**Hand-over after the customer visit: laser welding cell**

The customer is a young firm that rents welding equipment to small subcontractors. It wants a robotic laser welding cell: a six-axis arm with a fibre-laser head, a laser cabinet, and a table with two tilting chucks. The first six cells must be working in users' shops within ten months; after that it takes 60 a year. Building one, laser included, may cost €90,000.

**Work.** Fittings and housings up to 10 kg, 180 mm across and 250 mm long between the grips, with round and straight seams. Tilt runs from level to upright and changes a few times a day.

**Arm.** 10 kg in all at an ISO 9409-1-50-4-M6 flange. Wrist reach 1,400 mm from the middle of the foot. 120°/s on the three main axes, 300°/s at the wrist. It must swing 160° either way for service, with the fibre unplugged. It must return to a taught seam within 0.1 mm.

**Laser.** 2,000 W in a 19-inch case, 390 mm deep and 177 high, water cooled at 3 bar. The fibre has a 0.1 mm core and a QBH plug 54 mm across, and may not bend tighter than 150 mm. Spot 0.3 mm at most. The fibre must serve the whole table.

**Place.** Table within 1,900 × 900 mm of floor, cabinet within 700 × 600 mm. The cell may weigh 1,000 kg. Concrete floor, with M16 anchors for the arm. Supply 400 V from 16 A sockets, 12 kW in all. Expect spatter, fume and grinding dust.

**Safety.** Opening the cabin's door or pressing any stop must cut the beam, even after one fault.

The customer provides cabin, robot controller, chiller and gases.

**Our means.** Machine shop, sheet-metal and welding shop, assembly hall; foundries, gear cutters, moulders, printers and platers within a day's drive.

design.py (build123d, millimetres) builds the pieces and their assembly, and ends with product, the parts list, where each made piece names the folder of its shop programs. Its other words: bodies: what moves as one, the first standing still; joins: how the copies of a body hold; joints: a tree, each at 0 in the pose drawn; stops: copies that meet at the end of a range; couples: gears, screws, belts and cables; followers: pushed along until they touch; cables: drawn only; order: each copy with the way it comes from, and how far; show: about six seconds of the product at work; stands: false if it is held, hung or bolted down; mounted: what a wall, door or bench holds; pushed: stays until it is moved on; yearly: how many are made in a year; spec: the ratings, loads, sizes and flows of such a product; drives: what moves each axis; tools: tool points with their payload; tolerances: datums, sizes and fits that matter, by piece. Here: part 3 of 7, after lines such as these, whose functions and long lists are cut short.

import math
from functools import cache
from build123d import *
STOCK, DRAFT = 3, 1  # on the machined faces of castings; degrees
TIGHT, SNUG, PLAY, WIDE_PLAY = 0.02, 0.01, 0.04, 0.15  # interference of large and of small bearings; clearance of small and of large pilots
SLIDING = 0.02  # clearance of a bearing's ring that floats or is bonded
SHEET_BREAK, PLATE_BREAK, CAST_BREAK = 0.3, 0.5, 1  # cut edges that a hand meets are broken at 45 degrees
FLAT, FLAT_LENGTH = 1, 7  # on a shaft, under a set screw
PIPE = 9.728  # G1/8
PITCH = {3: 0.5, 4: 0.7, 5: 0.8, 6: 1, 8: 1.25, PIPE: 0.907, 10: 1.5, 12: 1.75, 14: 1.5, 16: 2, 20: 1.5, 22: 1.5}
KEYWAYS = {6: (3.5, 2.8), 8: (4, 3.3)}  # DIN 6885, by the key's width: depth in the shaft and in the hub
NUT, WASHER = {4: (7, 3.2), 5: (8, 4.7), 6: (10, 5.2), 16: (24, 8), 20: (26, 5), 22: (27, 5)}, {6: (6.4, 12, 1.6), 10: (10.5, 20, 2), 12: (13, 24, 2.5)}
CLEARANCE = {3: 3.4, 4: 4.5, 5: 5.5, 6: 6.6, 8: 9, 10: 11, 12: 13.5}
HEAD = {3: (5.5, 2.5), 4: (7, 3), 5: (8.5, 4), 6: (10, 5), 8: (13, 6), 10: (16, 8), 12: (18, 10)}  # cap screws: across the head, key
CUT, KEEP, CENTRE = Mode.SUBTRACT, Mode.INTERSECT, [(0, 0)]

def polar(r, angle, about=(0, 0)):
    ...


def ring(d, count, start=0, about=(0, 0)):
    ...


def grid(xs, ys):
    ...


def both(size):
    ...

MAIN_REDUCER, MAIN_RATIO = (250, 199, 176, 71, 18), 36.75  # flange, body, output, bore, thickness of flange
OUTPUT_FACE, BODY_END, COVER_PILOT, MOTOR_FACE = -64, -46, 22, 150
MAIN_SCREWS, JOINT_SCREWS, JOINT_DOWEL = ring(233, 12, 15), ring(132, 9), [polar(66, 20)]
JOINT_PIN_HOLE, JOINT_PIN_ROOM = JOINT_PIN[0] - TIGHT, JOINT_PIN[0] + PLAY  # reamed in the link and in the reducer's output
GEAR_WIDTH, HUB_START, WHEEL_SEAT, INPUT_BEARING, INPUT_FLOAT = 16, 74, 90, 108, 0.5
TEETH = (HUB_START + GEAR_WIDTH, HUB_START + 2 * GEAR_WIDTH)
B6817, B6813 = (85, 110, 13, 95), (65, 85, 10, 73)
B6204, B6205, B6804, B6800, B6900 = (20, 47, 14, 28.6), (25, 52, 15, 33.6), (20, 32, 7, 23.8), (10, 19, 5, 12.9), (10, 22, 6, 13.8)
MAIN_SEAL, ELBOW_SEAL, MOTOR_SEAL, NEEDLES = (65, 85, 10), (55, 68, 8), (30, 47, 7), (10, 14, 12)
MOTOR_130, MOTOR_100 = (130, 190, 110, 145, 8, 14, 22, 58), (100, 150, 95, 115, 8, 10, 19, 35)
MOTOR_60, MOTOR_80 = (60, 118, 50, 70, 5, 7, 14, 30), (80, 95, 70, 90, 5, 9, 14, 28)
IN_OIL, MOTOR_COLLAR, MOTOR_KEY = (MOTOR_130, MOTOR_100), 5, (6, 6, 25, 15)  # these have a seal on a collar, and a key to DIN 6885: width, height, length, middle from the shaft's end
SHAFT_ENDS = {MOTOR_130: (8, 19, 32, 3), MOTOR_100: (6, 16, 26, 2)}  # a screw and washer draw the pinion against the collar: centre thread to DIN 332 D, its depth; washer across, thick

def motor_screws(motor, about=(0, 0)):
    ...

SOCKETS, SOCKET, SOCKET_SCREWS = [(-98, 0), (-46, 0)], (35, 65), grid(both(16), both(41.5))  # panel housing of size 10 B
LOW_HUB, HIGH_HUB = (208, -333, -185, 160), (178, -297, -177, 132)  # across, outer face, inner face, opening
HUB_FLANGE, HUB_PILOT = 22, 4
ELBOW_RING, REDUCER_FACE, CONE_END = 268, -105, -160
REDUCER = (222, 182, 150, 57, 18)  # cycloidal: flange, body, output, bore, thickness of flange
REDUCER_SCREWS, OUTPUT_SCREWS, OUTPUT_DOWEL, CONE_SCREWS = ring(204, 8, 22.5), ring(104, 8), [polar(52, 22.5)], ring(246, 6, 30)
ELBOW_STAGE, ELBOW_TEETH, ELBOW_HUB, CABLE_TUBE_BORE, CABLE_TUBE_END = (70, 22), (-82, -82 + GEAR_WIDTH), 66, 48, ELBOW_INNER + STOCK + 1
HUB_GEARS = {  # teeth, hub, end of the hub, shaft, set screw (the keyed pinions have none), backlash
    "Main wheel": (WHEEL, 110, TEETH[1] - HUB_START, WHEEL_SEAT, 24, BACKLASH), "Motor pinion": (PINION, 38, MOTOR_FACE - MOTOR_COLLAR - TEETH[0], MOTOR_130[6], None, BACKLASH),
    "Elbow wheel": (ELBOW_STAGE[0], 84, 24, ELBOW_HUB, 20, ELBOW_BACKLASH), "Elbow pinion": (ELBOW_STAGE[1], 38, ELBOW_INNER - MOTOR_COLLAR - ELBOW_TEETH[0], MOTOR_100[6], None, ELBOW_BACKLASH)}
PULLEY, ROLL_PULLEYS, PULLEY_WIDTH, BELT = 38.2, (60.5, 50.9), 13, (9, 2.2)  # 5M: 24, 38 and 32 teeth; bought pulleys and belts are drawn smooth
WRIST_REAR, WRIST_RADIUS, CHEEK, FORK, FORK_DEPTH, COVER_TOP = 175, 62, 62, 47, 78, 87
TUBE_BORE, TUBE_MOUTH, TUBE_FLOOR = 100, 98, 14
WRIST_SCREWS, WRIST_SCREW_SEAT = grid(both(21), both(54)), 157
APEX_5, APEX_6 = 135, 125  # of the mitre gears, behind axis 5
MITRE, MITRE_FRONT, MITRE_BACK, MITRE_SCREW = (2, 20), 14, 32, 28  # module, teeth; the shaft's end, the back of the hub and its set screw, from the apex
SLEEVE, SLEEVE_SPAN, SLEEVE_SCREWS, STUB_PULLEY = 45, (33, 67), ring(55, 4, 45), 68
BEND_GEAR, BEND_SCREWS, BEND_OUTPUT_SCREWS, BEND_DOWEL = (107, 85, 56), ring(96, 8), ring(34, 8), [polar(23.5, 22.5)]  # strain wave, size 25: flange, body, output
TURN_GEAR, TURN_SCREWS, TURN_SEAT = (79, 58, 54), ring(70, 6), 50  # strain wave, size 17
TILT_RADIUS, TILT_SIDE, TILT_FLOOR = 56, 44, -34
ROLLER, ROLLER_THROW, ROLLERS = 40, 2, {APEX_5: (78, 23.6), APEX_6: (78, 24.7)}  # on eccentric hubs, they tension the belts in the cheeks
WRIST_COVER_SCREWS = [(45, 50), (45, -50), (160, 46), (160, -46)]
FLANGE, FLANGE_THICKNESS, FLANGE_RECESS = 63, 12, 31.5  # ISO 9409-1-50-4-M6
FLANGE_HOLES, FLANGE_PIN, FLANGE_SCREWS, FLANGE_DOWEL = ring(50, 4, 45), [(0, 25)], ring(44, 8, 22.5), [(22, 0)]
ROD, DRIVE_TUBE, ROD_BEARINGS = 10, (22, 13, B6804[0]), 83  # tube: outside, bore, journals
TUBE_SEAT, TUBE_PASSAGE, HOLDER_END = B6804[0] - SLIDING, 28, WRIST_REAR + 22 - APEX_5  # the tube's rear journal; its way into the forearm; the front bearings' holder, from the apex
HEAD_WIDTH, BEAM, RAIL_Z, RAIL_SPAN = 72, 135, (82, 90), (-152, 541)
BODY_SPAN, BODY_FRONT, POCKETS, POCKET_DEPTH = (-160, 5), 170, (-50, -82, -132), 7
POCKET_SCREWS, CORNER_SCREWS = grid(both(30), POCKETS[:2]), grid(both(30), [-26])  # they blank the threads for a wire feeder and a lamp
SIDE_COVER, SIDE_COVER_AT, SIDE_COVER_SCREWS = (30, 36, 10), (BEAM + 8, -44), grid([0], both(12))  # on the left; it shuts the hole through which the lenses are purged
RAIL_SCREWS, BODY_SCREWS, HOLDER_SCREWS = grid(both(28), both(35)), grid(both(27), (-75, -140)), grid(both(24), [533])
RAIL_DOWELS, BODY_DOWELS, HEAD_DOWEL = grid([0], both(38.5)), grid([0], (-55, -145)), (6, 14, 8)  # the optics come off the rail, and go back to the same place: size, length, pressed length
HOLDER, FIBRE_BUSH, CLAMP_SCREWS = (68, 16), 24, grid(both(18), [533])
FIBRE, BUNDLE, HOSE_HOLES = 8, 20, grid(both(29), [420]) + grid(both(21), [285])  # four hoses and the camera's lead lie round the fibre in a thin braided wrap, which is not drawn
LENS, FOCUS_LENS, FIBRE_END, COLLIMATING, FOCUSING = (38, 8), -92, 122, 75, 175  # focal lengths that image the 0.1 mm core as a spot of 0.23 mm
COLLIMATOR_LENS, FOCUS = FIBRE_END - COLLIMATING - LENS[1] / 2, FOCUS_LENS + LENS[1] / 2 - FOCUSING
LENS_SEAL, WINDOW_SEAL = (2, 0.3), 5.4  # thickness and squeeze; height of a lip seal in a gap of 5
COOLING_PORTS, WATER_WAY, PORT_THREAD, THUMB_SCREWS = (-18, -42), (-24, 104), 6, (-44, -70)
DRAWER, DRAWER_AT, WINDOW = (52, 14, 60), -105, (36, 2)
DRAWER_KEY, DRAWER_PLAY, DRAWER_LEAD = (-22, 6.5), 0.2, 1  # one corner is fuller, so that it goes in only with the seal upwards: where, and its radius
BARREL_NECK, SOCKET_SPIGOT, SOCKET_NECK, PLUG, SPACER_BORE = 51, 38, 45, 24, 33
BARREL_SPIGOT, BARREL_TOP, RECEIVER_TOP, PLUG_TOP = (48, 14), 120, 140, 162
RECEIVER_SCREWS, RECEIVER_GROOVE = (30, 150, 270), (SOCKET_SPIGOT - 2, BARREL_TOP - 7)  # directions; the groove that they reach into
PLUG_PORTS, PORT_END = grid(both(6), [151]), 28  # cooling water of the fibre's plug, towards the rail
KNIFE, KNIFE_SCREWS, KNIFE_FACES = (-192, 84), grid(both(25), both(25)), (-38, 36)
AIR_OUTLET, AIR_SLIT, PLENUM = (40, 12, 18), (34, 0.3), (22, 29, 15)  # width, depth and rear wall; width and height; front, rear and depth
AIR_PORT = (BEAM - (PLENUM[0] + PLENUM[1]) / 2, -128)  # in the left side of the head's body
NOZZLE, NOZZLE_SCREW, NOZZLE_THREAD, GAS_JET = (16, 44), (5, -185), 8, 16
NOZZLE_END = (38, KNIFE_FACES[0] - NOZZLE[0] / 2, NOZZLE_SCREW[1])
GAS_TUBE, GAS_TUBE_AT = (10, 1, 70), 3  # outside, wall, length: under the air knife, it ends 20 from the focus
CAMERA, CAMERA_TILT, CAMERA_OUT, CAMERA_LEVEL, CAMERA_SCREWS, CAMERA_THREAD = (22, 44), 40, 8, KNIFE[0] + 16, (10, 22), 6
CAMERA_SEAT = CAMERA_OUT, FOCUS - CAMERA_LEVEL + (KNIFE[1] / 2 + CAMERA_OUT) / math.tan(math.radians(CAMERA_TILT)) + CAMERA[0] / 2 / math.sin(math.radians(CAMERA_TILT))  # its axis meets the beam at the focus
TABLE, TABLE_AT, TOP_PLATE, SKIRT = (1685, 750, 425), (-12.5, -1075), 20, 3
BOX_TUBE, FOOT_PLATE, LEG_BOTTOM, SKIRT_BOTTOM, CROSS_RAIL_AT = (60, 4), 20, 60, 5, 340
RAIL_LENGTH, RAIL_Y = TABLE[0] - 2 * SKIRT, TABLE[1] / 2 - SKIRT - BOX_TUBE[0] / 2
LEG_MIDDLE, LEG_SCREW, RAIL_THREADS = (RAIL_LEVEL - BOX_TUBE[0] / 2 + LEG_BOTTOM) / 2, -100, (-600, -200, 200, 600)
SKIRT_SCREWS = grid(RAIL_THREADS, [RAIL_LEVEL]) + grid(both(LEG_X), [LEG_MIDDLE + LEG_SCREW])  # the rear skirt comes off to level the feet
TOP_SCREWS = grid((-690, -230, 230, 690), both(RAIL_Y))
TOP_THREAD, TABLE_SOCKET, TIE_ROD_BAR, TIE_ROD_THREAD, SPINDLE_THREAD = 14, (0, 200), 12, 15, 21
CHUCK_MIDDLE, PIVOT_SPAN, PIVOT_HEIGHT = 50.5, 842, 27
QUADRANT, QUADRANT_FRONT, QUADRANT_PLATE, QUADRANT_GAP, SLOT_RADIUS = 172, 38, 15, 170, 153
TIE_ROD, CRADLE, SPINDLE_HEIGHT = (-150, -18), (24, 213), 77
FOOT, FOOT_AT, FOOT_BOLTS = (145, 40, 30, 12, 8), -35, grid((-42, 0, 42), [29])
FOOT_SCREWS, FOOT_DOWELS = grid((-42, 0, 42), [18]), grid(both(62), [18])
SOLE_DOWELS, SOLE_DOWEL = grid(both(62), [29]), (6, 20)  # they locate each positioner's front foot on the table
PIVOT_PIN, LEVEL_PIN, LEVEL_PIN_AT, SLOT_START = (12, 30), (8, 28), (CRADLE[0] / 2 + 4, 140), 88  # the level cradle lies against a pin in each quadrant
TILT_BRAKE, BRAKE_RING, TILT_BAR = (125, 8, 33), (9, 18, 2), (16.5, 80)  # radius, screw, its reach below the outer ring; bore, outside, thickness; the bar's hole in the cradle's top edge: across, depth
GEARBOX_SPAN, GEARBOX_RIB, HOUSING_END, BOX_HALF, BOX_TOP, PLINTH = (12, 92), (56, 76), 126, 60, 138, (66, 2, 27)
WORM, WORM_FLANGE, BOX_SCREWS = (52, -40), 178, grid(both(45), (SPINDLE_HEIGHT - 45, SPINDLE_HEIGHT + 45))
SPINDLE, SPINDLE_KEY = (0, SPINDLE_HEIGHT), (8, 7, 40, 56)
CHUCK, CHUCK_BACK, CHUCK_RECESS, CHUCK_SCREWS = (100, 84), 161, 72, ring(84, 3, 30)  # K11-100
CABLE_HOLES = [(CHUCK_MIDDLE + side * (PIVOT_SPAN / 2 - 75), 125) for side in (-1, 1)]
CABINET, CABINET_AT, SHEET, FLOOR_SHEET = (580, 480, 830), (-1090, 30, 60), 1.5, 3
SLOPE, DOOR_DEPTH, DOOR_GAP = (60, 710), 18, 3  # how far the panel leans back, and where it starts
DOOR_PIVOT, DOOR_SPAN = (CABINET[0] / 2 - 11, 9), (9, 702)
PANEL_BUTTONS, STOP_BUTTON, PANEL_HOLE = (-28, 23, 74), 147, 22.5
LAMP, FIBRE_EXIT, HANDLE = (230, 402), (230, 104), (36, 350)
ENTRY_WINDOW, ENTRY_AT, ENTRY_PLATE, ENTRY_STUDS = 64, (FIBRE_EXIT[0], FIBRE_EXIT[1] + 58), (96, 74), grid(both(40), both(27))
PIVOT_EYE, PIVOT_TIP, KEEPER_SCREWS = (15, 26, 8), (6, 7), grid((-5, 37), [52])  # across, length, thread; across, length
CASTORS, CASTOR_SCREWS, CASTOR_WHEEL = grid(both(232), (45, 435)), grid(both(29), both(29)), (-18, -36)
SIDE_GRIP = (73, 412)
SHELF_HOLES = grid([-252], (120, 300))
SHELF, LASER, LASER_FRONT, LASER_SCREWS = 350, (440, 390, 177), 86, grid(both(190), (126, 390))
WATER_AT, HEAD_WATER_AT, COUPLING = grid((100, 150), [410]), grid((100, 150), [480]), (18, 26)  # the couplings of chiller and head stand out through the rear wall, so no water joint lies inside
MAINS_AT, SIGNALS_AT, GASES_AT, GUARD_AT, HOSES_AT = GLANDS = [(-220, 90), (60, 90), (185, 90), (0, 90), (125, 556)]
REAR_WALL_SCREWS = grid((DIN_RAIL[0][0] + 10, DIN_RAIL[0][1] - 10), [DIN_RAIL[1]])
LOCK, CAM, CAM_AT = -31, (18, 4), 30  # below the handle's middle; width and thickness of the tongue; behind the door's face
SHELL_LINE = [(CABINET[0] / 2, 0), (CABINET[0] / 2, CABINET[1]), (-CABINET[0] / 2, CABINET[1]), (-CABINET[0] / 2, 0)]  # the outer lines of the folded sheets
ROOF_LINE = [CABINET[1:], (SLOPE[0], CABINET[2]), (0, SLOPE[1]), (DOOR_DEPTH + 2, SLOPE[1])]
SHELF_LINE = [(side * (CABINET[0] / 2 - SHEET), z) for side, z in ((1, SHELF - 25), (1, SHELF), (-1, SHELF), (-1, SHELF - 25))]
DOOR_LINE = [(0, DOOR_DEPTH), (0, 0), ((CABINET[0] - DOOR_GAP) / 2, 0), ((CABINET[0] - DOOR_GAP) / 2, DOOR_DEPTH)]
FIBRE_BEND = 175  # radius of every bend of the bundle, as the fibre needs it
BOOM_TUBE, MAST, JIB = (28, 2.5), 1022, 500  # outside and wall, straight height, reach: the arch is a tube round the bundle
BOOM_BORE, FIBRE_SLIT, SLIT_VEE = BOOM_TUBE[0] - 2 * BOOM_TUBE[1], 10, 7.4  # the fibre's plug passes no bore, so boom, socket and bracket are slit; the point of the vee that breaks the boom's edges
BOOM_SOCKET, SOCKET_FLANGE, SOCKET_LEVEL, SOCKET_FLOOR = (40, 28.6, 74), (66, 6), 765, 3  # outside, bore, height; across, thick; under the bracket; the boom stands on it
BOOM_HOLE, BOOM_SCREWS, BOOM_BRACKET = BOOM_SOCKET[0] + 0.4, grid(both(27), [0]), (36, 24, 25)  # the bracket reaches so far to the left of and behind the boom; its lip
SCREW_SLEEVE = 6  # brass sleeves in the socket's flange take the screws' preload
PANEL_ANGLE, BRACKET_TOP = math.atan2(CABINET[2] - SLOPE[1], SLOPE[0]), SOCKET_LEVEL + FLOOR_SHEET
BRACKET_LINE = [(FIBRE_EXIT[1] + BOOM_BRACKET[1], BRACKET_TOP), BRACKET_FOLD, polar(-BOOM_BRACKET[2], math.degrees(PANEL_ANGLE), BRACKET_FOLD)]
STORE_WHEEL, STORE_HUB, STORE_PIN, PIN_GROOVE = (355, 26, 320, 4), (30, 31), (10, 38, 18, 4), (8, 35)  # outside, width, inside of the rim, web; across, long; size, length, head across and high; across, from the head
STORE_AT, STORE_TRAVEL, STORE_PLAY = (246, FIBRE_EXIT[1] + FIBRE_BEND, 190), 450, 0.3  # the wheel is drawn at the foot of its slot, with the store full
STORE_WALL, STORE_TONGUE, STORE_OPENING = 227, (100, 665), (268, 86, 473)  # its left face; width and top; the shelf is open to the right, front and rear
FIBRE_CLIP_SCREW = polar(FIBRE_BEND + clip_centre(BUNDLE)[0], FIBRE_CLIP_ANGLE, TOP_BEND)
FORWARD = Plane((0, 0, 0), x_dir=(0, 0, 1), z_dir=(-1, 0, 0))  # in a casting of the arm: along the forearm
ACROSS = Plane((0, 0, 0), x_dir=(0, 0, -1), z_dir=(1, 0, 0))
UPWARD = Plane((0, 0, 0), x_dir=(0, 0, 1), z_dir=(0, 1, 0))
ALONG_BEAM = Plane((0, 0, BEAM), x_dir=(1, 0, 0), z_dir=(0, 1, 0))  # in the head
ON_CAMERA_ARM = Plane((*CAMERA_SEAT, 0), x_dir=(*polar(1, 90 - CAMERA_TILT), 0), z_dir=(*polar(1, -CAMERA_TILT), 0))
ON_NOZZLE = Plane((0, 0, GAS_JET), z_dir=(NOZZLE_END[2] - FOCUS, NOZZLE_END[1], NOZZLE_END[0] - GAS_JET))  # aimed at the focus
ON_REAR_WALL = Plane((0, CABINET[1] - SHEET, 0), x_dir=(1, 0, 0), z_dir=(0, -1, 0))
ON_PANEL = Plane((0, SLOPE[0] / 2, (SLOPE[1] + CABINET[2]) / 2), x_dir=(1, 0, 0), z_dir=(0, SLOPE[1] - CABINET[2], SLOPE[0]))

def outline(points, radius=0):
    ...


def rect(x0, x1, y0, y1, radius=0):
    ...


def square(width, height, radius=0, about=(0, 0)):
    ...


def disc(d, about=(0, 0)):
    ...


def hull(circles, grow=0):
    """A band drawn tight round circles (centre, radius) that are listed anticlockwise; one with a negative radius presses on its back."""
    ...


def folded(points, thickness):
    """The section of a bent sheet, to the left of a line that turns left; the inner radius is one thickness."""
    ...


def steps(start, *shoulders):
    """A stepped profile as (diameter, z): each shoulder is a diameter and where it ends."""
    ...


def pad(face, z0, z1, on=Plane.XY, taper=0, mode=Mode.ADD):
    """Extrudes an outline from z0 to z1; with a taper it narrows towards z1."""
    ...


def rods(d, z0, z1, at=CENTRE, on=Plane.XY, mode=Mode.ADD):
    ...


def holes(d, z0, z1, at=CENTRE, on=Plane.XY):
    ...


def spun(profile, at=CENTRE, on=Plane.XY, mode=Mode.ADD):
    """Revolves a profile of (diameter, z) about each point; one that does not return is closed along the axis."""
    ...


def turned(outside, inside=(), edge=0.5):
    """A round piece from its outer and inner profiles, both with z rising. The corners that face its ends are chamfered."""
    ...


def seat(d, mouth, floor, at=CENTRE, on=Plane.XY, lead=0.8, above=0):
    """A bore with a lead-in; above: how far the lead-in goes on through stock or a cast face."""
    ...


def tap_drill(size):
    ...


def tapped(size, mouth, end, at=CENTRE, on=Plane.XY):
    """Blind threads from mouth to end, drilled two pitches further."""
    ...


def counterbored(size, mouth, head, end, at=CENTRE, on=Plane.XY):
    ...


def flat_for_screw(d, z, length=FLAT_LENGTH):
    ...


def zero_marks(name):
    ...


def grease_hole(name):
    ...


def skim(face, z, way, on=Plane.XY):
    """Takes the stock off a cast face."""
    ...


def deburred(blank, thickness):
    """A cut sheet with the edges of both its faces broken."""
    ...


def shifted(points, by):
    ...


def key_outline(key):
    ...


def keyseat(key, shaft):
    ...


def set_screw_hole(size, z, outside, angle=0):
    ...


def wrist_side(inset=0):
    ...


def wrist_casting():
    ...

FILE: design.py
def make_wrist_housing():
    with BuildPart() as part:
        add(wrist_casting())
        for side, apex, bore in ((-1, APEX_5, BEND_GEAR[1]), (1, APEX_6, B6813[1] - TIGHT)):
            skim(square(500, 300), side * CHEEK, side)
            seat(bore, side * CHEEK, side * FORK)
            seat(SLEEVE, side * CHEEK, side * 6, [(apex, 0)], lead=0.5)
            tapped(4, side * CHEEK, side * (CHEEK - 9), shifted(SLEEVE_SCREWS, (apex, 0)) + WRIST_COVER_SCREWS + [(ROLLERS[apex][0] + ROLLER_THROW, side * ROLLERS[apex][1])])
        tapped(4, -CHEEK, 9 - CHEEK, BEND_SCREWS)
        skim(disc(200), -WRIST_REAR - 6, -1, FORWARD)
        pad(Face(Wire.make_circle(100), [Wire.make_circle((TUBE_MOUTH - PLAY) / 2)]), -WRIST_REAR - 6, -WRIST_REAR, FORWARD, mode=CUT)
        seat(52, -WRIST_REAR - 6, -APEX_5 - MITRE_BACK, on=FORWARD, lead=0.5)
        tapped(4, -WRIST_REAR - 6, -WRIST_REAR + 3, ring(66, 4), FORWARD)
        holes(B6800[1] + SLIDING, -ROD_BEARINGS - 2 * B6800[2], -ROD_BEARINGS, on=FORWARD)
        holes(15, -ROD_BEARINGS, 1 - ROD_BEARINGS, on=FORWARD)
        counterbored(8, -FORK_DEPTH, -WRIST_SCREW_SEAT, -WRIST_REAR, WRIST_SCREWS, FORWARD)
        grease_hole("Wrist housing")
        zero_marks("Wrist housing")
    return part.part


@cache
def wrist_cover_skin():
    depth = COVER_TOP - CHEEK
    with BuildPart() as part:
        pad(wrist_side(), -STOCK, depth - 12, taper=2)
        pad(wrist_side(0.8), depth - 12, depth, taper=40)
    return part.part


def wrist_cover_casting():
    depth = COVER_TOP - CHEEK
    with BuildPart() as part:
        add(wrist_cover_skin())
        pad(hull([((0, 0), 57), ((APEX_5, 0), 35)]), -STOCK, 11, taper=2, mode=CUT)
        pad(hull([((0, 0), 54), ((APEX_5, 0), 33)]), 11, depth - 4, taper=35, mode=CUT)
        pad(rect(54, 148, -50, 50, 8), -STOCK, depth - 4, taper=2, mode=CUT)
        for centre in WRIST_COVER_SCREWS[:2]:
            rods(14, -STOCK, depth - 12, [centre])
    return part.part


def make_wrist_cover():
    with BuildPart() as part:
        add(wrist_cover_casting())
        skim(square(500, 300), 0, -1)
        counterbored(4, COVER_TOP - CHEEK, 9, 0, WRIST_COVER_SCREWS)
    return part.part


def make_tube_bearing_holder():  # z from the apex of the gears, to the rear
    face = WRIST_REAR + 6 - APEX_5
    with BuildPart() as part:
        turned(steps(MITRE_BACK + 1, (52 - PLAY, face), (78, face + 6), (42, HOLDER_END)), steps(MITRE_BACK + 1, (B6804[1] - SNUG, MITRE_BACK + 1 + B6804[2]), (28, HOLDER_END - B6804[2]), (B6804[1] - SNUG, HOLDER_END)))
        holes(CLEARANCE[4], face, face + 6, ring(66, 4))
    return part.part


def stub_bore():
    start, end = SLEEVE_SPAN
    return steps(start, (B6900[1] - SNUG, start + B6900[2]), (18, end - B6900[2]), (B6900[1] - SNUG, end))


def make_bearing_sleeve():  # z from the apex of the gears
    with BuildPart() as part:
        turned(steps(SLEEVE_SPAN[0], (SLEEVE - PLAY, CHEEK), (64, SLEEVE_SPAN[1] - 1), (30, SLEEVE_SPAN[1])), stub_bore())
        holes(CLEARANCE[4], CHEEK, SLEEVE_SPAN[1], SLEEVE_SCREWS)
    return part.part


def make_trunnion():
    with BuildPart() as part:
        turned(steps(SLEEVE_SPAN[0], (SLEEVE - PLAY, TILT_SIDE), (B6813[0], CHEEK - 3), (70, CHEEK), (30, SLEEVE_SPAN[1])), stub_bore())
        holes(CLEARANCE[4], TILT_SIDE, CHEEK, SLEEVE_SCREWS)
    return part.part


def make_stub_shaft():
    with BuildPart() as part:
        turned(steps(MITRE_FRONT, (ROD, STUB_PULLEY + PULLEY_WIDTH)))
        for z in (MITRE_SCREW, STUB_PULLEY + PULLEY_WIDTH / 2):
            flat_for_screw(ROD, z)
    return part.part


def make_tilt_housing():
    with BuildPart() as part:
        pad(hull([((0, 0), TILT_RADIUS), ((-TURN_SEAT, 0), 40)]), -TILT_SIDE, TILT_SIDE)
        pad(rect(-100, -TURN_SEAT, -60, 60), -TILT_SIDE, TILT_SIDE, mode=CUT)
        seat(SLEEVE, TILT_SIDE, TILT_FLOOR, lead=0.5)
        seat(BEND_GEAR[2] + PLAY, -TILT_SIDE, 2 - TILT_SIDE, lead=0.5)
        holes(CLEARANCE[5], -TILT_SIDE, TILT_FLOOR, BEND_OUTPUT_SCREWS)
        tapped(4, TILT_SIDE, TILT_SIDE - 9, SLEEVE_SCREWS)
        seat(TURN_GEAR[1], TURN_SEAT, MITRE_BACK, on=FORWARD, lead=0.5)
        holes(46, MITRE_BACK, 0, on=FORWARD)
        tapped(4, TURN_SEAT, TURN_SEAT - 9, TURN_SCREWS, FORWARD)
        holes(4, 2 - TILT_SIDE, 8 - TILT_SIDE, BEND_DOWEL)
        grease_hole("Tilt housing")
        zero_marks("Tilt housing")
    return part.part


def make_tool_flange():
    with BuildPart() as part:
        turned(steps(-FLANGE_THICKNESS - 2, (FLANGE, 0)), steps(-FLANGE_THICKNESS - 2, (TURN_GEAR[2] + PLAY, -FLANGE_THICKNESS), (10, -6), (FLANGE_RECESS, 0)))
        tapped(6, 0, -8, FLANGE_HOLES)
        holes(6, 0, -7, FLANGE_PIN)
        counterbored(4, 0, -5, -FLANGE_THICKNESS, FLANGE_SCREWS)
        holes(4, -FLANGE_THICKNESS, 5 - FLANGE_THICKNESS, FLANGE_DOWEL)
        zero_marks("Tool flange")
    return part.part


# ================================================================ welding head
def make_head_bracket():
    with BuildPart() as part:
        pad(outline([(-38, -38), (-31, -45), (31, -45), (38, -38), (38, 38), (31, 45), (-31, 45), (-38, 38)]), 0, RAIL_Z[0])
        rods(FLANGE_RECESS - PLAY, -4, 0)
        holes(64, 10, RAIL_Z[0])
        holes(CLEARANCE[6], 0, 10, FLANGE_HOLES)
        holes(6 + PLAY, 0, 10, FLANGE_PIN)
        tapped(6, RAIL_Z[0], RAIL_Z[0] - 14, RAIL_SCREWS)
        holes(HEAD_DOWEL[0], RAIL_Z[0], RAIL_Z[0] - HEAD_DOWEL[2] - 1, RAIL_DOWELS)
    return part.part


def make_fibre_rail():
    with BuildPart() as part:
        pad(rect(*both(HEAD_WIDTH / 2), *RAIL_SPAN), *RAIL_Z)
        chamfer(part.edges().filter_by(Plane.XY), SHEET_BREAK)
        counterbored(6, RAIL_Z[1], RAIL_Z[0] + 3.5, RAIL_Z[0], RAIL_SCREWS)
        holes(CLEARANCE[5], *RAIL_Z, BODY_SCREWS + HOLDER_SCREWS)
        holes(HEAD_DOWEL[0] + PLAY, *RAIL_Z, RAIL_DOWELS + BODY_DOWELS)
        holes(9, *RAIL_Z, HOSE_HOLES + PLUG_PORTS)
    return part.part


def fibre_clamp(y0, y1):
    """Half of the round holder at the rail's end, as it lies along the beam."""
    with BuildPart() as part:
        rods(HOLDER[0], -HOLDER[1] / 2, HOLDER[1] / 2)
        pad(rect(*both(HOLDER[0] / 2), 0, BEAM - RAIL_Z[1]), -HOLDER[1] / 2, HOLDER[1] / 2)
        pad(rect(-50, 50, y0, y1), -20, 20, mode=KEEP)
        holes(FIBRE_BUSH, -20, 20)
    return part.part


def make_fibre_holder():
    with BuildPart() as part:
        add(fibre_clamp(0, 60))
        tapped(5, RAIL_Z[1] - BEAM, RAIL_Z[1] - BEAM + 12, [(x, 0) for x, _ in HOLDER_SCREWS], Plane.XZ)
        tapped(4, 0, -10, [(x, 0) for x, _ in CLAMP_SCREWS], Plane.XZ)
    return part.part


def make_fibre_clamp():
    with BuildPart() as part:
        add(fibre_clamp(-60, 0))
        counterbored(4, 40, 12, 0, [(x, 0) for x, _ in CLAMP_SCREWS], Plane.XZ)
    return part.part


def drawer_section(grow=0):
    (width, height, _), (key_at, radius) = DRAWER, DRAWER_KEY
    left, right = (((x, DRAWER_AT), height / 2) for x in both((width - height) / 2))
    return hull([right, ((key_at, DRAWER_AT + height / 2 - radius), radius), left], grow)

def make_head_body():
    half, (bottom, top) = HEAD_WIDTH / 2, BODY_SPAN
    with BuildPart() as part:
        pad(rect(-half, half, bottom, top), RAIL_Z[1], BODY_FRONT)
        for side in (-1, 1):
            for y in POCKETS:
                pad(rect(side * 17, side * 50, y - 8, y + 8, 3.5), BODY_FRONT - POCKET_DEPTH, BODY_FRONT, mode=CUT)
        tapped(4, BODY_FRONT - POCKET_DEPTH, BODY_FRONT - POCKET_DEPTH - 7, POCKET_SCREWS)
        tapped(4, top, top - 7, CORNER_SCREWS, ALONG_BEAM)
        pad(drawer_section(), BODY_FRONT - DRAWER[2], BODY_FRONT, mode=CUT)
        pad(drawer_section(DRAWER_LEAD), BODY_FRONT, BODY_FRONT - DRAWER_LEAD, taper=45, mode=CUT)  # it leads the seal's lip in
        tapped(3, BODY_FRONT, BODY_FRONT - 5, grid((-22, -13, 13, 22), (-7, -35, -66, -150)) + grid([0], (-20, *POCKETS)))
        seat(BARREL_SPIGOT[0], top, top - BARREL_SPIGOT[1], on=ALONG_BEAM, lead=0.5)
        holes(LENS[0] + 0.1, FOCUS_LENS, top, on=ALONG_BEAM)
        holes(32, bottom, FOCUS_LENS, on=ALONG_BEAM)
        tapped(5, RAIL_Z[1], RAIL_Z[1] + 11, BODY_SCREWS)
        holes(HEAD_DOWEL[0], RAIL_Z[1], RAIL_Z[1] + HEAD_DOWEL[2] + 1, BODY_DOWELS)
        tapped(4, bottom, bottom + 11, KNIFE_SCREWS, ALONG_BEAM)
        holes(5, -half, half, [(-BEAM, top - 7)], ACROSS)
        holes(4, DRAWER[0] / 2 - 3, half, [(-BODY_FRONT + 8, DRAWER_AT)], ACROSS)
        holes(6, half, 0, grid([-BEAM], THUMB_SCREWS), ACROSS)  # they hold the lower lens in when the barrel is off
        x, z = WATER_WAY  # behind the lenses; both ports are drilled to its middle
        spun(steps(-half, (PIPE, PORT_THREAD + 2 - half), (tap_drill(PIPE), x)), grid([-z], COOLING_PORTS), ACROSS, CUT)
        spun(steps(top, (PIPE, top - PORT_THREAD - 2), (tap_drill(PIPE), top - PORT_THREAD - 4), (5, COOLING_PORTS[1] - 7)), [(x, BEAM - z)], ALONG_BEAM, CUT)
        spun(steps(-half, (PIPE, PORT_THREAD + 2 - half), (tap_drill(PIPE), 0)), [(-AIR_PORT[0], AIR_PORT[1])], ACROSS, CUT)
        holes(PLENUM[1] - PLENUM[0], bottom, AIR_PORT[1] + 2, [(0, BEAM - AIR_PORT[0])], ALONG_BEAM)  # down into the air knife's plenum
        holes(6, -half, 0, [(-BEAM, SIDE_COVER_AT[1])], ACROSS)
        tapped(4, -half, 8 - half, shifted(SIDE_COVER_SCREWS, (-SIDE_COVER_AT[0], SIDE_COVER_AT[1])), ACROSS)
    return part.part


def make_side_cover():
    with BuildPart() as part:
        pad(square(*SIDE_COVER[:2]), 0, SIDE_COVER[2])
        counterbored(4, SIDE_COVER[2], SIDE_COVER[2] / 2, 0, SIDE_COVER_SCREWS)
    return part.part


def make_window_drawer():
    with BuildPart() as part:
        pad(drawer_section(-DRAWER_PLAY / 2), BODY_FRONT - DRAWER[2] + 0.5, BODY_FRONT + 1)
        holes(WINDOW[0] + 0.1, DRAWER_AT, DRAWER_AT + 10, on=ALONG_BEAM)
        holes(32, DRAWER_AT - 10, DRAWER_AT, on=ALONG_BEAM)
        tapped(4, BODY_FRONT + 1, BODY_FRONT - 7, [(0, DRAWER_AT)])
    return part.part


def make_collimator_barrel():
    foot = BODY_SPAN[1] - BARREL_SPIGOT[1] + 1
    with BuildPart() as part:
        turned(steps(foot, (BARREL_SPIGOT[0] - PLAY, BODY_SPAN[1]), (60, 44), (68, 53), (BARREL_NECK, BARREL_TOP)), steps(foot, (LENS[0] + 0.1, COLLIMATOR_LENS + LENS[1]), (32, BARREL_TOP - 14), (SOCKET_SPIGOT, BARREL_TOP)))
        for angle in RECEIVER_SCREWS:
            set_screw_hole(4, RECEIVER_GROOVE[1], BARREL_NECK, angle)
    return part.part


def make_lens_spacer():
    with BuildPart() as part:
        start, end = FOCUS_LENS + LENS[1], COLLIMATOR_LENS - LENS_SEAL[0] + LENS_SEAL[1]
        turned(steps(start, (LENS[0], end)), steps(start, (SPACER_BORE, end)), 0.3)
    return part.part


def make_air_knife():  # a sheet of air from a slit under the head's body sweeps the whole opening, and blows spatter away from the window
    bottom, top, half, (front, rear) = KNIFE[0], BODY_SPAN[0], KNIFE[1] / 2, KNIFE_FACES
    width, depth, wall = AIR_OUTLET
    with BuildPart() as part:
        pad(outline([(-half - 4, rear), (-half - 4, front + 16), (-half + 12, front), (half - 12, front), (half, front + 12), (half, rear)]), bottom, top)
        pad(rect(*both(width / 2), front - 5, wall, 3), top - depth, top, mode=CUT)
        holes(AIR_SLIT[0], bottom, top)
        pad(rect(*both(width / 2), *PLENUM[:2], 3), top - PLENUM[2], top, mode=CUT)
        pad(rect(*both(AIR_SLIT[0] / 2), wall - 1, PLENUM[0] + 1), top - AIR_SLIT[1], top, mode=CUT)
        pad(rect(10, 26, front - 5, front + 9, 3), bottom, bottom + 8, mode=CUT)  # room for the gas tube
        counterbored(4, bottom, bottom + 6, top, KNIFE_SCREWS)
        tapped(4, -front, -front - 11, [NOZZLE_SCREW], Plane.XZ)
        tapped(4, half, half - 9, [(y, CAMERA_LEVEL) for y in (-8, 8)], Plane.YZ)
    return part.part


def make_gas_nozzle():
    d, length = NOZZLE
    with BuildPart() as part:
        turned(steps(0, (d, length)), edge=1)
        spun(steps(0, (6, NOZZLE_THREAD), (6 - PITCH[6], GAS_JET)), mode=CUT)
        spun([(0, -3), (GAS_TUBE[0] + 0.1, 0), (GAS_TUBE[0] + 0.1, d)], on=ON_NOZZLE, mode=CUT)
        holes(CLEARANCE[4], -d, d, [(0, NOZZLE_END[0] - NOZZLE_SCREW[0])], Plane.XZ)
    return part.part


def make_gas_tube():  # 15 l/min of argon leave it at 5 m/s, without eddies
    outside, wall, length = GAS_TUBE
    with BuildPart() as part:
        rods(outside, 0, length)
        holes(outside - 2 * wall, 0, length)
    return part.part


def make_camera_arm():
    with BuildPart() as part:
        top = polar(32, 90 - CAMERA_TILT, CAMERA_SEAT)
        pad(outline([(0, CAMERA_SEAT[1]), CAMERA_SEAT, top, (0, top[1])]), -14, 14)
        counterbored(4, 30, 4, 0, [(0, z) for z in (-8, 8)], Plane.YZ)
        tapped(3, 0, -CAMERA_THREAD, grid(CAMERA_SCREWS, [0]), ON_CAMERA_ARM)
    return part.part


# ================================================================ table
def box_tube(length):
    size, wall = BOX_TUBE
    pad(square(size, size, 2 * wall), -length / 2, length / 2)
    pad(square(size - 2 * wall, size - 2 * wall, wall), -length / 2, length / 2, mode=CUT)


def make_long_rail():
    with BuildPart() as part:
        box_tube(RAIL_LENGTH)
        counterbored(8, BOX_TUBE[0], 0, -BOX_TUBE[0], [(0, x) for x, y in TOP_SCREWS if y > 0], Plane.XZ)
        holes(4, 0, BOX_TUBE[0], grid([0], RAIL_THREADS), Plane.YZ)
    return part.part


def make_cross_rail():
    with BuildPart() as part:
        box_tube(2 * RAIL_Y - BOX_TUBE[0])
    return part.part


def make_table_leg():
    with BuildPart() as part:
        box_tube(2 * (LEG_MIDDLE - LEG_BOTTOM))
        holes(4, 0, -BOX_TUBE[0], [(0, LEG_SCREW)], Plane.XZ)
    return part.part


def make_foot_plate():
    with BuildPart() as part:
        pad(square(BOX_TUBE[0] - 2, BOX_TUBE[0] - 2, 7), 0, FOOT_PLATE)
        holes(16, 0, FOOT_PLATE)
    return part.part


def long_skirt_blank():
    with BuildPart() as part:
        pad(rect(*both(TABLE[0] / 2), SKIRT_BOTTOM, TABLE[2] - TOP_PLATE), 0, SKIRT)
    return part.part


def make_long_skirt():
    return deburred(long_skirt_blank(), SKIRT)


def rear_skirt_blank():
    with BuildPart() as part:
        add(long_skirt_blank())
        pad(square(*SOCKET, 3, TABLE_SOCKET), 0, SKIRT, mode=CUT)
        holes(CLEARANCE[4], 0, SKIRT, shifted(SOCKET_SCREWS, TABLE_SOCKET) + SKIRT_SCREWS)
    return part.part


def make_rear_skirt():
    return deburred(rear_skirt_blank(), SKIRT)


def end_skirt_blank():
    with BuildPart() as part:
        pad(rect(*both(TABLE[1] / 2 - SKIRT), SKIRT_BOTTOM, TABLE[2] - TOP_PLATE), 0, SKIRT)
    return part.part


def make_end_skirt():
    return deburred(end_skirt_blank(), SKIRT)


def foot_bolts():
    return [(CHUCK_MIDDLE + side * (PIVOT_SPAN / 2 - FOOT_AT - x), across) for side in (-1, 1) for x, y in FOOT_BOLTS for across in both(QUADRANT_GAP / 2 + QUADRANT_PLATE + y)]


def table_dowels():
    return [(CHUCK_MIDDLE + side * (PIVOT_SPAN / 2 - FOOT_AT - x), -QUADRANT_GAP / 2 - QUADRANT_PLATE - y) for side in (-1, 1) for x, y in SOLE_DOWELS]


def make_table_top():
    with BuildPart() as part:
        pad(square(*TABLE[:2], 2 * PLATE_BREAK), 0, TOP_PLATE)
        chamfer(part.edges().group_by(Axis.Z)[-1], PLATE_BREAK)
        holes(8, 0, TOP_PLATE, foot_bolts())
        tapped(8, 0, TOP_THREAD, TOP_SCREWS)
        holes(22, 0, TOP_PLATE, CABLE_HOLES)
        holes(SOLE_DOWEL[0], 0, TOP_PLATE, table_dowels())
    return part.part


# ================================================================ positioners: x towards the chuck, y up, z along the tilt axis
def make_quadrant():
    with BuildPart() as part:
        with BuildSketch():
            with BuildLine():
                Polyline((0, QUADRANT), (QUADRANT_FRONT, QUADRANT), (QUADRANT_FRONT, -PIVOT_HEIGHT), (-QUADRANT, -PIVOT_HEIGHT), (-QUADRANT, 0))
                RadiusArc((-QUADRANT, 0), (0, QUADRANT), QUADRANT)
            make_face()
            for radius, size in ((SLOT_RADIUS, 10), TILT_BRAKE[:2]):
                SlotArc(Edge.make_three_point_arc(*(polar(radius, a) for a in (SLOT_START, 135, 180))), CLEARANCE[size], mode=CUT)
        extrude(amount=QUADRANT_PLATE)
        holes(PIVOT_PIN[0] + PLAY, 0, QUADRANT_PLATE)
        holes(CLEARANCE[6], 0, QUADRANT_PLATE, [TIE_ROD])
        holes(6, 0, QUADRANT_PLATE, shifted(FOOT_SCREWS + FOOT_DOWELS, (FOOT_AT, -PIVOT_HEIGHT)))
        holes(LEVEL_PIN[0], 0, QUADRANT_PLATE, [LEVEL_PIN_AT])
    return part.part


def make_angle_foot():
    length, width, height, upright, sole = FOOT
    with BuildPart() as part:
        pad(rect(*both(length / 2), 0, width), 0, sole)
        pad(rect(*both(length / 2), 0, upright), sole, height)
        holes(CLEARANCE[8], 0, sole, FOOT_BOLTS)
        holes(CLEARANCE[6], -upright, 0, FOOT_SCREWS, Plane.XZ)
        holes(6 + PLAY, -upright, 0, FOOT_DOWELS, Plane.XZ)
        holes(SOLE_DOWEL[0] + PLAY, 0, sole, SOLE_DOWELS)
    return part.part


def make_tie_rod():
    with BuildPart() as part:
        turned(steps(0, (TIE_ROD_BAR, QUADRANT_GAP)))
        tapped(6, 0, TIE_ROD_THREAD)
        tapped(6, QUADRANT_GAP, QUADRANT_GAP - TIE_ROD_THREAD)
    return part.part


def make_cradle():
    half, side, top, floor = CRADLE[0] / 2, QUADRANT_GAP / 2 - 0.1, CRADLE[1], QUADRANT_GAP / 2 - BRAKE_RING[2]
    with BuildPart() as part:
        pad(outline([(-side, -half), (side, -half), (side, top - 14), (side - 14, top), (14 - side, top), (-side, top - 14)]), -half, half, ACROSS)
        counterbored(8, -half, 9 - half, half, BOX_SCREWS, ACROSS)
        holes(40, -half, half, [SPINDLE], ACROSS)
        for way in (-1, 1):
            holes(PIVOT_PIN[0], way * side, way * (side - 19))
            tapped(10, way * side, way * (side - 20), [(0, SLOT_RADIUS)])
            holes(BRAKE_RING[1] + 0.1, way * side, way * floor, [(0, TILT_BRAKE[0])])
            tapped(TILT_BRAKE[1], way * floor, way * (floor - 18), [(0, TILT_BRAKE[0])])
        holes(TILT_BAR[0], top, top - TILT_BAR[1], on=UPWARD)
    return part.part


def box_outline():
    wide, bottom, top = PLINTH
    half = [(wide, bottom), (wide, top), (BOX_HALF, top + 5), (BOX_HALF, BOX_TOP - 4), (BOX_HALF - 4, BOX_TOP)]
    face = outline(half + [(-x, y) for x, y in half[::-1]])
    return face.fillet_2d(8.5, face.vertices().filter_by_position(Axis.Y, top + 4, top + 6))


def make_spindle_housing():
    rear = GEARBOX_SPAN[1]
    with BuildPart() as part:
        pad(box_outline(), rear, HOUSING_END)
        counterbored(8, HOUSING_END, HOUSING_END - 9, rear, BOX_SCREWS)
        seat(B6205[1] - SNUG, rear, rear + B6205[2], [SPINDLE], lead=0.5)
        seat(B6205[1] - SNUG, HOUSING_END, HOUSING_END - B6205[2], [SPINDLE], lead=0.5)
        holes(46, rear, HOUSING_END, [SPINDLE])
    return part.part


def make_spindle():
    with BuildPart() as part:
        turned(steps(GEARBOX_SPAN[0] + 0.5, (B6205[0], HOUSING_END), (32, HOUSING_END + 2), (62, CHUCK_BACK - 14), (CHUCK[0], CHUCK_BACK), (CHUCK_RECESS - PLAY, CHUCK_BACK + 3)))
        counterbored(8, CHUCK_BACK - 14, CHUCK_BACK - 6, CHUCK_BACK, CHUCK_SCREWS)
        tapped(10, GEARBOX_SPAN[0] + 0.5, GEARBOX_SPAN[0] + 0.5 + SPINDLE_THREAD)
        keyseat(SPINDLE_KEY, B6205[0])
    return part.part


# ================================================================ cabinet: x across, y back from the doors' face, z up from its floor
def cabinet_shell_blank():
    half, height = CABINET[0] / 2, CABINET[2]
    with BuildPart() as part:
        pad(folded(SHELL_LINE, SHEET), FLOOR_SHEET, height - SHEET)
        lean = math.atan2(SLOPE[0], height - SLOPE[1])
        back = SHEET / math.cos(lean)
        pad(outline([(-1, 0), (DOOR_DEPTH + 2, 0), (DOOR_DEPTH + 2, SLOPE[1] + SHEET), (back + 4, SLOPE[1] + SHEET), (back + 4, SLOPE[1] + 8), (SLOPE[0] + back - 2, height - 4), (SLOPE[0] + 3, height - SHEET), (SLOPE[0] + 3, height), (-1, height)]), -half, half, Plane.YZ, mode=CUT)
        for x, z in grid((-180, -60, 60, 180), [*range(130, 171, 20), *range(590, 711, 30)]):  # vents
            pad(square(90, 8, 3, (x, z)), -SHEET, 0, ON_REAR_WALL, mode=CUT)
        pad(square(28, 88, 2, SIDE_GRIP), -half, SHEET - half, Plane.YZ, mode=CUT)
        holes(20, -SHEET, 0, GLANDS, ON_REAR_WALL)
        holes(COUPLING[0] + 2, -SHEET, 0, WATER_AT + HEAD_WATER_AT, ON_REAR_WALL)
        holes(CLEARANCE[5], -SHEET, 0, REAR_WALL_SCREWS, ON_REAR_WALL)
        holes(CLEARANCE[6], -SHEET, 0, [FIBRE_CLIP_SCREW], ON_REAR_WALL)
    return part.part


def make_cabinet_shell():
    return deburred(cabinet_shell_blank(), SHEET)


def cabinet_roof_blank():
    half, height = CABINET[0] / 2, CABINET[2]
    with BuildPart() as part:
        pad(folded(ROOF_LINE, SHEET), -half, half, Plane.YZ)
        holes(PANEL_HOLE, -SHEET - 1, 1, grid(PANEL_BUTTONS + (STOP_BUTTON,), [0]), ON_PANEL)
        holes(20, height - SHEET, height, [LAMP])
        holes(BOOM_HOLE, height - SHEET, height, [FIBRE_EXIT])
        pad(square(ENTRY_WINDOW, ENTRY_WINDOW, 8, ENTRY_AT), height - SHEET, height, mode=CUT)
        pad(rect(*(FIBRE_EXIT[0] + x for x in both(BUNDLE / 2 + 1)), FIBRE_EXIT[1], ENTRY_AT[1]), height - SHEET, height, mode=CUT)
    return part.part


def make_cabinet_roof():
    return deburred(cabinet_roof_blank(), SHEET)


def make_entry_plate():
    with BuildPart() as part:
        pad(square(*ENTRY_PLATE, 4), 0, SHEET)
        holes(CLEARANCE[4], 0, SHEET, ENTRY_STUDS)
    return part.part


def cabinet_floor_blank():
    with BuildPart() as part:
        pad(rect(*both(CABINET[0] / 2), 0, CABINET[1], 3), 0, FLOOR_SHEET)
        for centre in CASTORS:
            holes(CLEARANCE[6], 0, FLOOR_SHEET, shifted(CASTOR_SCREWS, centre))
        holes(CLEARANCE[6], 0, FLOOR_SHEET, grid(both(DOOR_PIVOT[0]), [DOOR_PIVOT[1]]))
    return part.part


def make_cabinet_floor():
    return deburred(cabinet_floor_blank(), FLOOR_SHEET)


def make_shelf():
    with BuildPart() as part:
        pad(folded(SHELF_LINE, FLOOR_SHEET), -40, 2 * SHEET - CABINET[1], Plane.XZ)
        pad(rect(*both(CABINET[0] / 2 - 12), CABINET[1] - 2 * SHEET, CABINET[1] - SHEET), SHELF - FLOOR_SHEET, SHELF)  # welded tight to the rear wall: it roofs the switchgear, and drains in the corners
        holes(4, SHELF - FLOOR_SHEET, SHELF, KEEPER_SCREWS)
        holes(CLEARANCE[6], SHELF - FLOOR_SHEET, SHELF, LASER_SCREWS)
        holes(40, SHELF - FLOOR_SHEET, SHELF, SHELF_HOLES)
        pad(rect(STORE_WALL + FLOOR_SHEET, *STORE_OPENING, 5), SHELF - FLOOR_SHEET, SHELF, mode=CUT)
        pad(square(14, STORE_TONGUE[0] + 1, 2, (STORE_WALL, STORE_AT[1])), SHELF - FLOOR_SHEET, SHELF, mode=CUT)
    return part.part


def left_door_blank():
    with BuildPart() as part:
        pad(folded(DOOR_LINE, SHEET), *DOOR_SPAN)
    return part.part


def make_left_door():
    return deburred(left_door_blank(), SHEET)


def right_door_blank():
    with BuildPart() as part:
        add(left_door_blank())
        pad(square(20, 70, 2, (HANDLE[0] - DOOR_GAP / 2, HANDLE[1])), -SHEET, 0, Plane.XZ, mode=CUT)
    return part.part


def make_right_door():
    return deburred(right_door_blank(), SHEET)


def make_door_tab():  # on the left door, behind the right one, which so holds it shut
    with BuildPart() as part:
        pad(square(26, 30, 3), 0, FLOOR_SHEET)
    return part.part


def make_door_keeper():  # under the shelf: it stops the doors, and the lock's cam swings into its slot
    front = DOOR_DEPTH + FLOOR_SHEET + 0.5
    with BuildPart() as part:
        pad(rect(-20, HANDLE[0] + 16, front, 62, 2), 0, FLOOR_SHEET)
        pad(rect(HANDLE[0] - CAM[0] / 2 - 4, 80, CAM_AT - 1, CAM_AT + CAM[1] + 3, 2), 0, FLOOR_SHEET, mode=CUT)
        holes(CLEARANCE[4], 0, FLOOR_SHEET, KEEPER_SCREWS)
    return part.part


def make_store_wall():  # x back, y up: it guides the wheel, carries the shelf's cut edge and keeps the loop from the switchgear
    (width, top), (_, y, z) = STORE_TONGUE, STORE_AT
    with BuildPart() as part:
        pad(rect(STORE_OPENING[1], CABINET[1] - SHEET, FLOOR_SHEET, SHELF - FLOOR_SHEET, 3), 0, FLOOR_SHEET)
        pad(rect(y - width / 2, y + width / 2, z, top, 20), 0, FLOOR_SHEET)
        pad(hull([((y, z + end), STORE_PIN[0] / 2 + STORE_PLAY) for end in (STORE_PLAY, STORE_TRAVEL - STORE_PLAY)]), 0, FLOOR_SHEET, mode=CUT)
    return part.part


def make_boom_bracket():  # welded to the panel and the right wall
    x, y = FIBRE_EXIT
    with BuildPart() as part:
        pad(folded(BRACKET_LINE, FLOOR_SHEET), x - BOOM_BRACKET[0], CABINET[0] / 2 - SHEET, Plane.YZ)
        holes(BOOM_HOLE, SOCKET_LEVEL, BRACKET_TOP, [FIBRE_EXIT])
        pad(rect(x - FIBRE_SLIT / 2, x + FIBRE_SLIT / 2, y, y + BOOM_BRACKET[1]), SOCKET_LEVEL, BRACKET_TOP, mode=CUT)
        holes(4, SOCKET_LEVEL, BRACKET_TOP, shifted(BOOM_SCREWS, FIBRE_EXIT))
    return part.part


def make_boom_socket():  # the boom's plain bearing, held in the holes of roof and bracket; its mouth leads the bundle in
    (outside, bore, height), (flange, thickness), throat = BOOM_SOCKET, SOCKET_FLANGE, BUNDLE + 2
    with BuildPart() as part:
        turned(steps(-thickness, (flange, 0), (outside, height)), [(throat + thickness, -thickness)] + steps(0, (throat, SOCKET_FLOOR), (bore, height)), 1)
        pad(rect(*both(FIBRE_SLIT / 2), -flange, 0), -thickness, height, mode=CUT)
        holes(SCREW_SLEEVE, -thickness, 0, BOOM_SCREWS)
    return part.part


def boom_line():
    """Up the mast, and out along x."""
    with BuildLine(Plane.XZ) as line:
        FilletPolyline((0, 0), (0, MAST + FIBRE_BEND), (JIB, MAST + FIBRE_BEND), radius=FIBRE_BEND)
    return line.wire()


def make_fibre_boom():
    path = boom_line()
    with BuildPart() as part:
        with BuildSketch():
            Circle(BOOM_TUBE[0] / 2)
            Circle(BOOM_BORE / 2, mode=CUT)
            Rectangle(FIBRE_SLIT, BOOM_TUBE[0], align=(Align.CENTER, Align.MIN), mode=CUT)
            add(outline([(0, SLIT_VEE), *((x, SLIT_VEE + FIBRE_SLIT) for x in both(FIBRE_SLIT))]), mode=CUT)
        sweep(path=path)
    return part.part


# ================================================================ bought pieces
def hexagon(across):
    return outline(ring(across / math.cos(math.radians(30)), 6))


@cache
def cap_screw(size, length):
    head, key = HEAD[size]
    with BuildPart() as part:
        spun([(size - 1.2, -length), (size, 0.6 - length), (size, 0), (head, 0), (head, 0.9 * size), (0.9 * head, size)])
        pad(hexagon(key), 0.45 * size, size, mode=CUT)
    return part.part


@cache
def button_screw(size, length):
    head = {3: 5.7, 4: 7.6, 5: 9.5, 6: 10.5}[size]
    with BuildPart() as part:
        spun([(size - 0.8, -length), (size, 0.5 - length), (size, 0), (head, 0), (head, 0.08 * size), (0.85 * head, 0.3 * size), (0.45 * head, 0.55 * size)])
        pad(hexagon(0.6 * size), 0.2 * size, size, mode=CUT)
    return part.part


@cache
def set_screw(size, length):
    with BuildPart() as part:
        spun([(0.8 * size, -length), (size, 0.1 * size - length), (size, 0)])
        pad(hexagon(size / 2), -0.39 * length, 0, mode=CUT)
    return part.part


@cache
def sleeve(bore, outside, z0, z1):
    with BuildPart() as part:
        rods(outside, z0, z1)
        if bore:
            holes(bore, z0, z1)
    return part.part


@cache
def dowel(d, length):
    with BuildPart() as part:
        spun([(0.8 * d, 0), (d, 0.1 * d), (d, length - 0.1 * d), (0.8 * d, length)])
    return part.part


@cache
def hex_nut(size):
    across, height = NUT[size]
    with BuildPart() as part:
        pad(hexagon(across), 0, height)
        holes(size, 0, height)
    return part.part


def inner_ring(bearing):
    return sleeve(bearing[0], bearing[3], 0, bearing[2])


def outer_ring(bearing):
    return sleeve(bearing[3] + 0.06, bearing[1], 0, bearing[2])


@cache
def lip_seal(bore, outside, width):
    with BuildPart() as part:
        spun([(outside, 0), (outside, width), (outside - 5, width), (outside - 5, 2.5), (bore + 8, 2.5), (bore + 5, width - 3), (bore, width - 4), (bore + 3, 0), (outside, 0)])
    return part.part


@cache
def parallel_key(key, shaft):
    floor = shaft / 2 - KEYWAYS[key[0]][0]
    with BuildPart() as part:
        pad(key_outline(key), floor, floor + key[1], Plane.YZ)
    return part.part


def rotor_profile(motor, gap=0):
    frame, length, _, _, _, flange, shaft, reach = motor
    journal = MOTOR_SEAL[0] if motor in IN_OIL else shaft
    return steps(-reach, (shaft, -MOTOR_COLLAR), (journal + 2 * gap, flange + 10 - gap), (0.5 * frame + 2 * gap, 0.7 * length + gap), (shaft + 2 * gap, 0.78 * length - gap), (0.55 * frame + 2 * gap, 0.78 * length + 5 + gap), (shaft / 2 + 2 * gap, length - 5 + gap))


def motor_key(motor):
    return *MOTOR_KEY[:3], MOTOR_KEY[3] - motor[7]


@cache
def motor_rotor(motor):
    """Shaft with its flat, or its keyseat and centre thread; magnets and brake disc."""
    with BuildPart() as part:
        spun(rotor_profile(motor))
        if motor in IN_OIL:
            keyseat(motor_key(motor), motor[6])
            holes(SHAFT_ENDS[motor][0], -motor[7], SHAFT_ENDS[motor][1] - motor[7])
        else:
            flat_for_screw(motor[6], -motor[7], 2 * motor[7] - 8)
    return part.part


@cache
def motor_case(motor):
    """The flange lies on z = 0, and the shaft points to -z."""
    frame, length, pilot, _, screw, flange, _, _ = motor
    half, notch = frame / 2, motor[3] / math.sqrt(8) - HEAD[screw][0] / 2 - 1.5
    with BuildPart() as part:
        pad(square(frame, frame, frame / 16), 0, flange)
        rods(pilot - PLAY, -3, 0)
        pad(square(frame - 3, frame - 3), flange, length)
        for x, y in grid(both(half), both(half)):
            pad(square(2 * (half - notch), 2 * (half - notch), 3, (x, y)), flange, length, mode=CUT)
        holes(CLEARANCE[screw], 0, flange, motor_screws(motor))
        if motor == MOTOR_130:  # resolver cap and plug box
            turned(steps(length, (94, length + 66)), edge=3)
            pad(outline([(-36, 20), (36, 20), (36, 62), (26, 72), (-26, 72), (-36, 62)]), length, length + 64)
        elif motor != MOTOR_80:
            pad(square(24, 12, 2, (0, half - 10)), length, length + 14)
        spun(rotor_profile(motor, 0.05), mode=CUT)
        if motor in IN_OIL:
            holes(MOTOR_SEAL[1], -3, MOTOR_SEAL[2] - 3)
    return part.part

def main_reducer_case():
    flange, body, output, _, thick = MAIN_REDUCER
    with BuildPart() as part:
        spun(steps(BODY_END, (body - PLAY, 0), (flange, thick), (body, 30)))
        spun(steps(BODY_END, (output + 0.1, -16), (output + 12.1, 20), (WHEEL_SEAT + 8.1, 30)), mode=CUT)
        holes(CLEARANCE[10], 0, thick, MAIN_SCREWS)
    return part.part


def main_reducer_output():
    _, _, output, bore, _ = MAIN_REDUCER
    with BuildPart() as part:
        spun(steps(OUTPUT_FACE, (output, -15.95), (output + 12, 19.95)))
        spun(steps(OUTPUT_FACE, (bore, -10), (WHEEL_SEAT + 8.1, 20)), mode=CUT)
        holes(12, OUTPUT_FACE, OUTPUT_FACE + 24, JOINT_SCREWS)
        holes(JOINT_PIN_ROOM, OUTPUT_FACE, OUTPUT_FACE + 11, JOINT_DOWEL)
    return part.part


def main_reducer_input():
    end = INPUT_BEARING + B6817[2]
    with BuildPart() as part:
        turned(steps(-9.95, (WHEEL_SEAT + 8, HUB_START), (WHEEL_SEAT, INPUT_BEARING), (B6817[0], end)), steps(-9.95, (MAIN_REDUCER[3], end)))
        pad(rect(-WHEEL_SEAT, FLAT - WHEEL_SEAT / 2, -20, 20), *(TEETH[1] - HUB_GEARS["Main wheel"][4] + z for z in both(FLAT_LENGTH / 2)), mode=CUT)
    return part.part


def elbow_reducer_case():
    flange, body, output, bore, thick = REDUCER
    with BuildPart() as part:
        spun(steps(REDUCER_FACE - 43, (body, REDUCER_FACE - thick), (flange, REDUCER_FACE), (body - PLAY, REDUCER_FACE + 16)))
        spun(steps(REDUCER_FACE - 44, (output + 0.1, REDUCER_FACE - 22), (output + 16.1, REDUCER_FACE + 6), (ELBOW_HUB + 0.1, REDUCER_FACE + 17)), mode=CUT)
        holes(CLEARANCE[10], REDUCER_FACE - thick, REDUCER_FACE, REDUCER_SCREWS)
    return part.part


def elbow_reducer_output():
    _, _, output, bore, _ = REDUCER
    face = HIGH_HUB[2] - HUB_PILOT
    with BuildPart() as part:
        spun(steps(face, (output, REDUCER_FACE - 21.95), (output + 16, REDUCER_FACE + 5.95)))
        spun(steps(face, (bore, REDUCER_FACE - 30), (ELBOW_HUB + 0.1, REDUCER_FACE + 6)), mode=CUT)
        holes(10, face, face + 20, OUTPUT_SCREWS)
        holes(JOINT_PIN_ROOM, face, face + 11, OUTPUT_DOWEL)
    return part.part


def hollow_input(bore, outside, z0, z1, screw):
    with BuildPart() as part:
        add(sleeve(bore, outside, z0, z1))
        flat_for_screw(outside, screw)
    return part.part
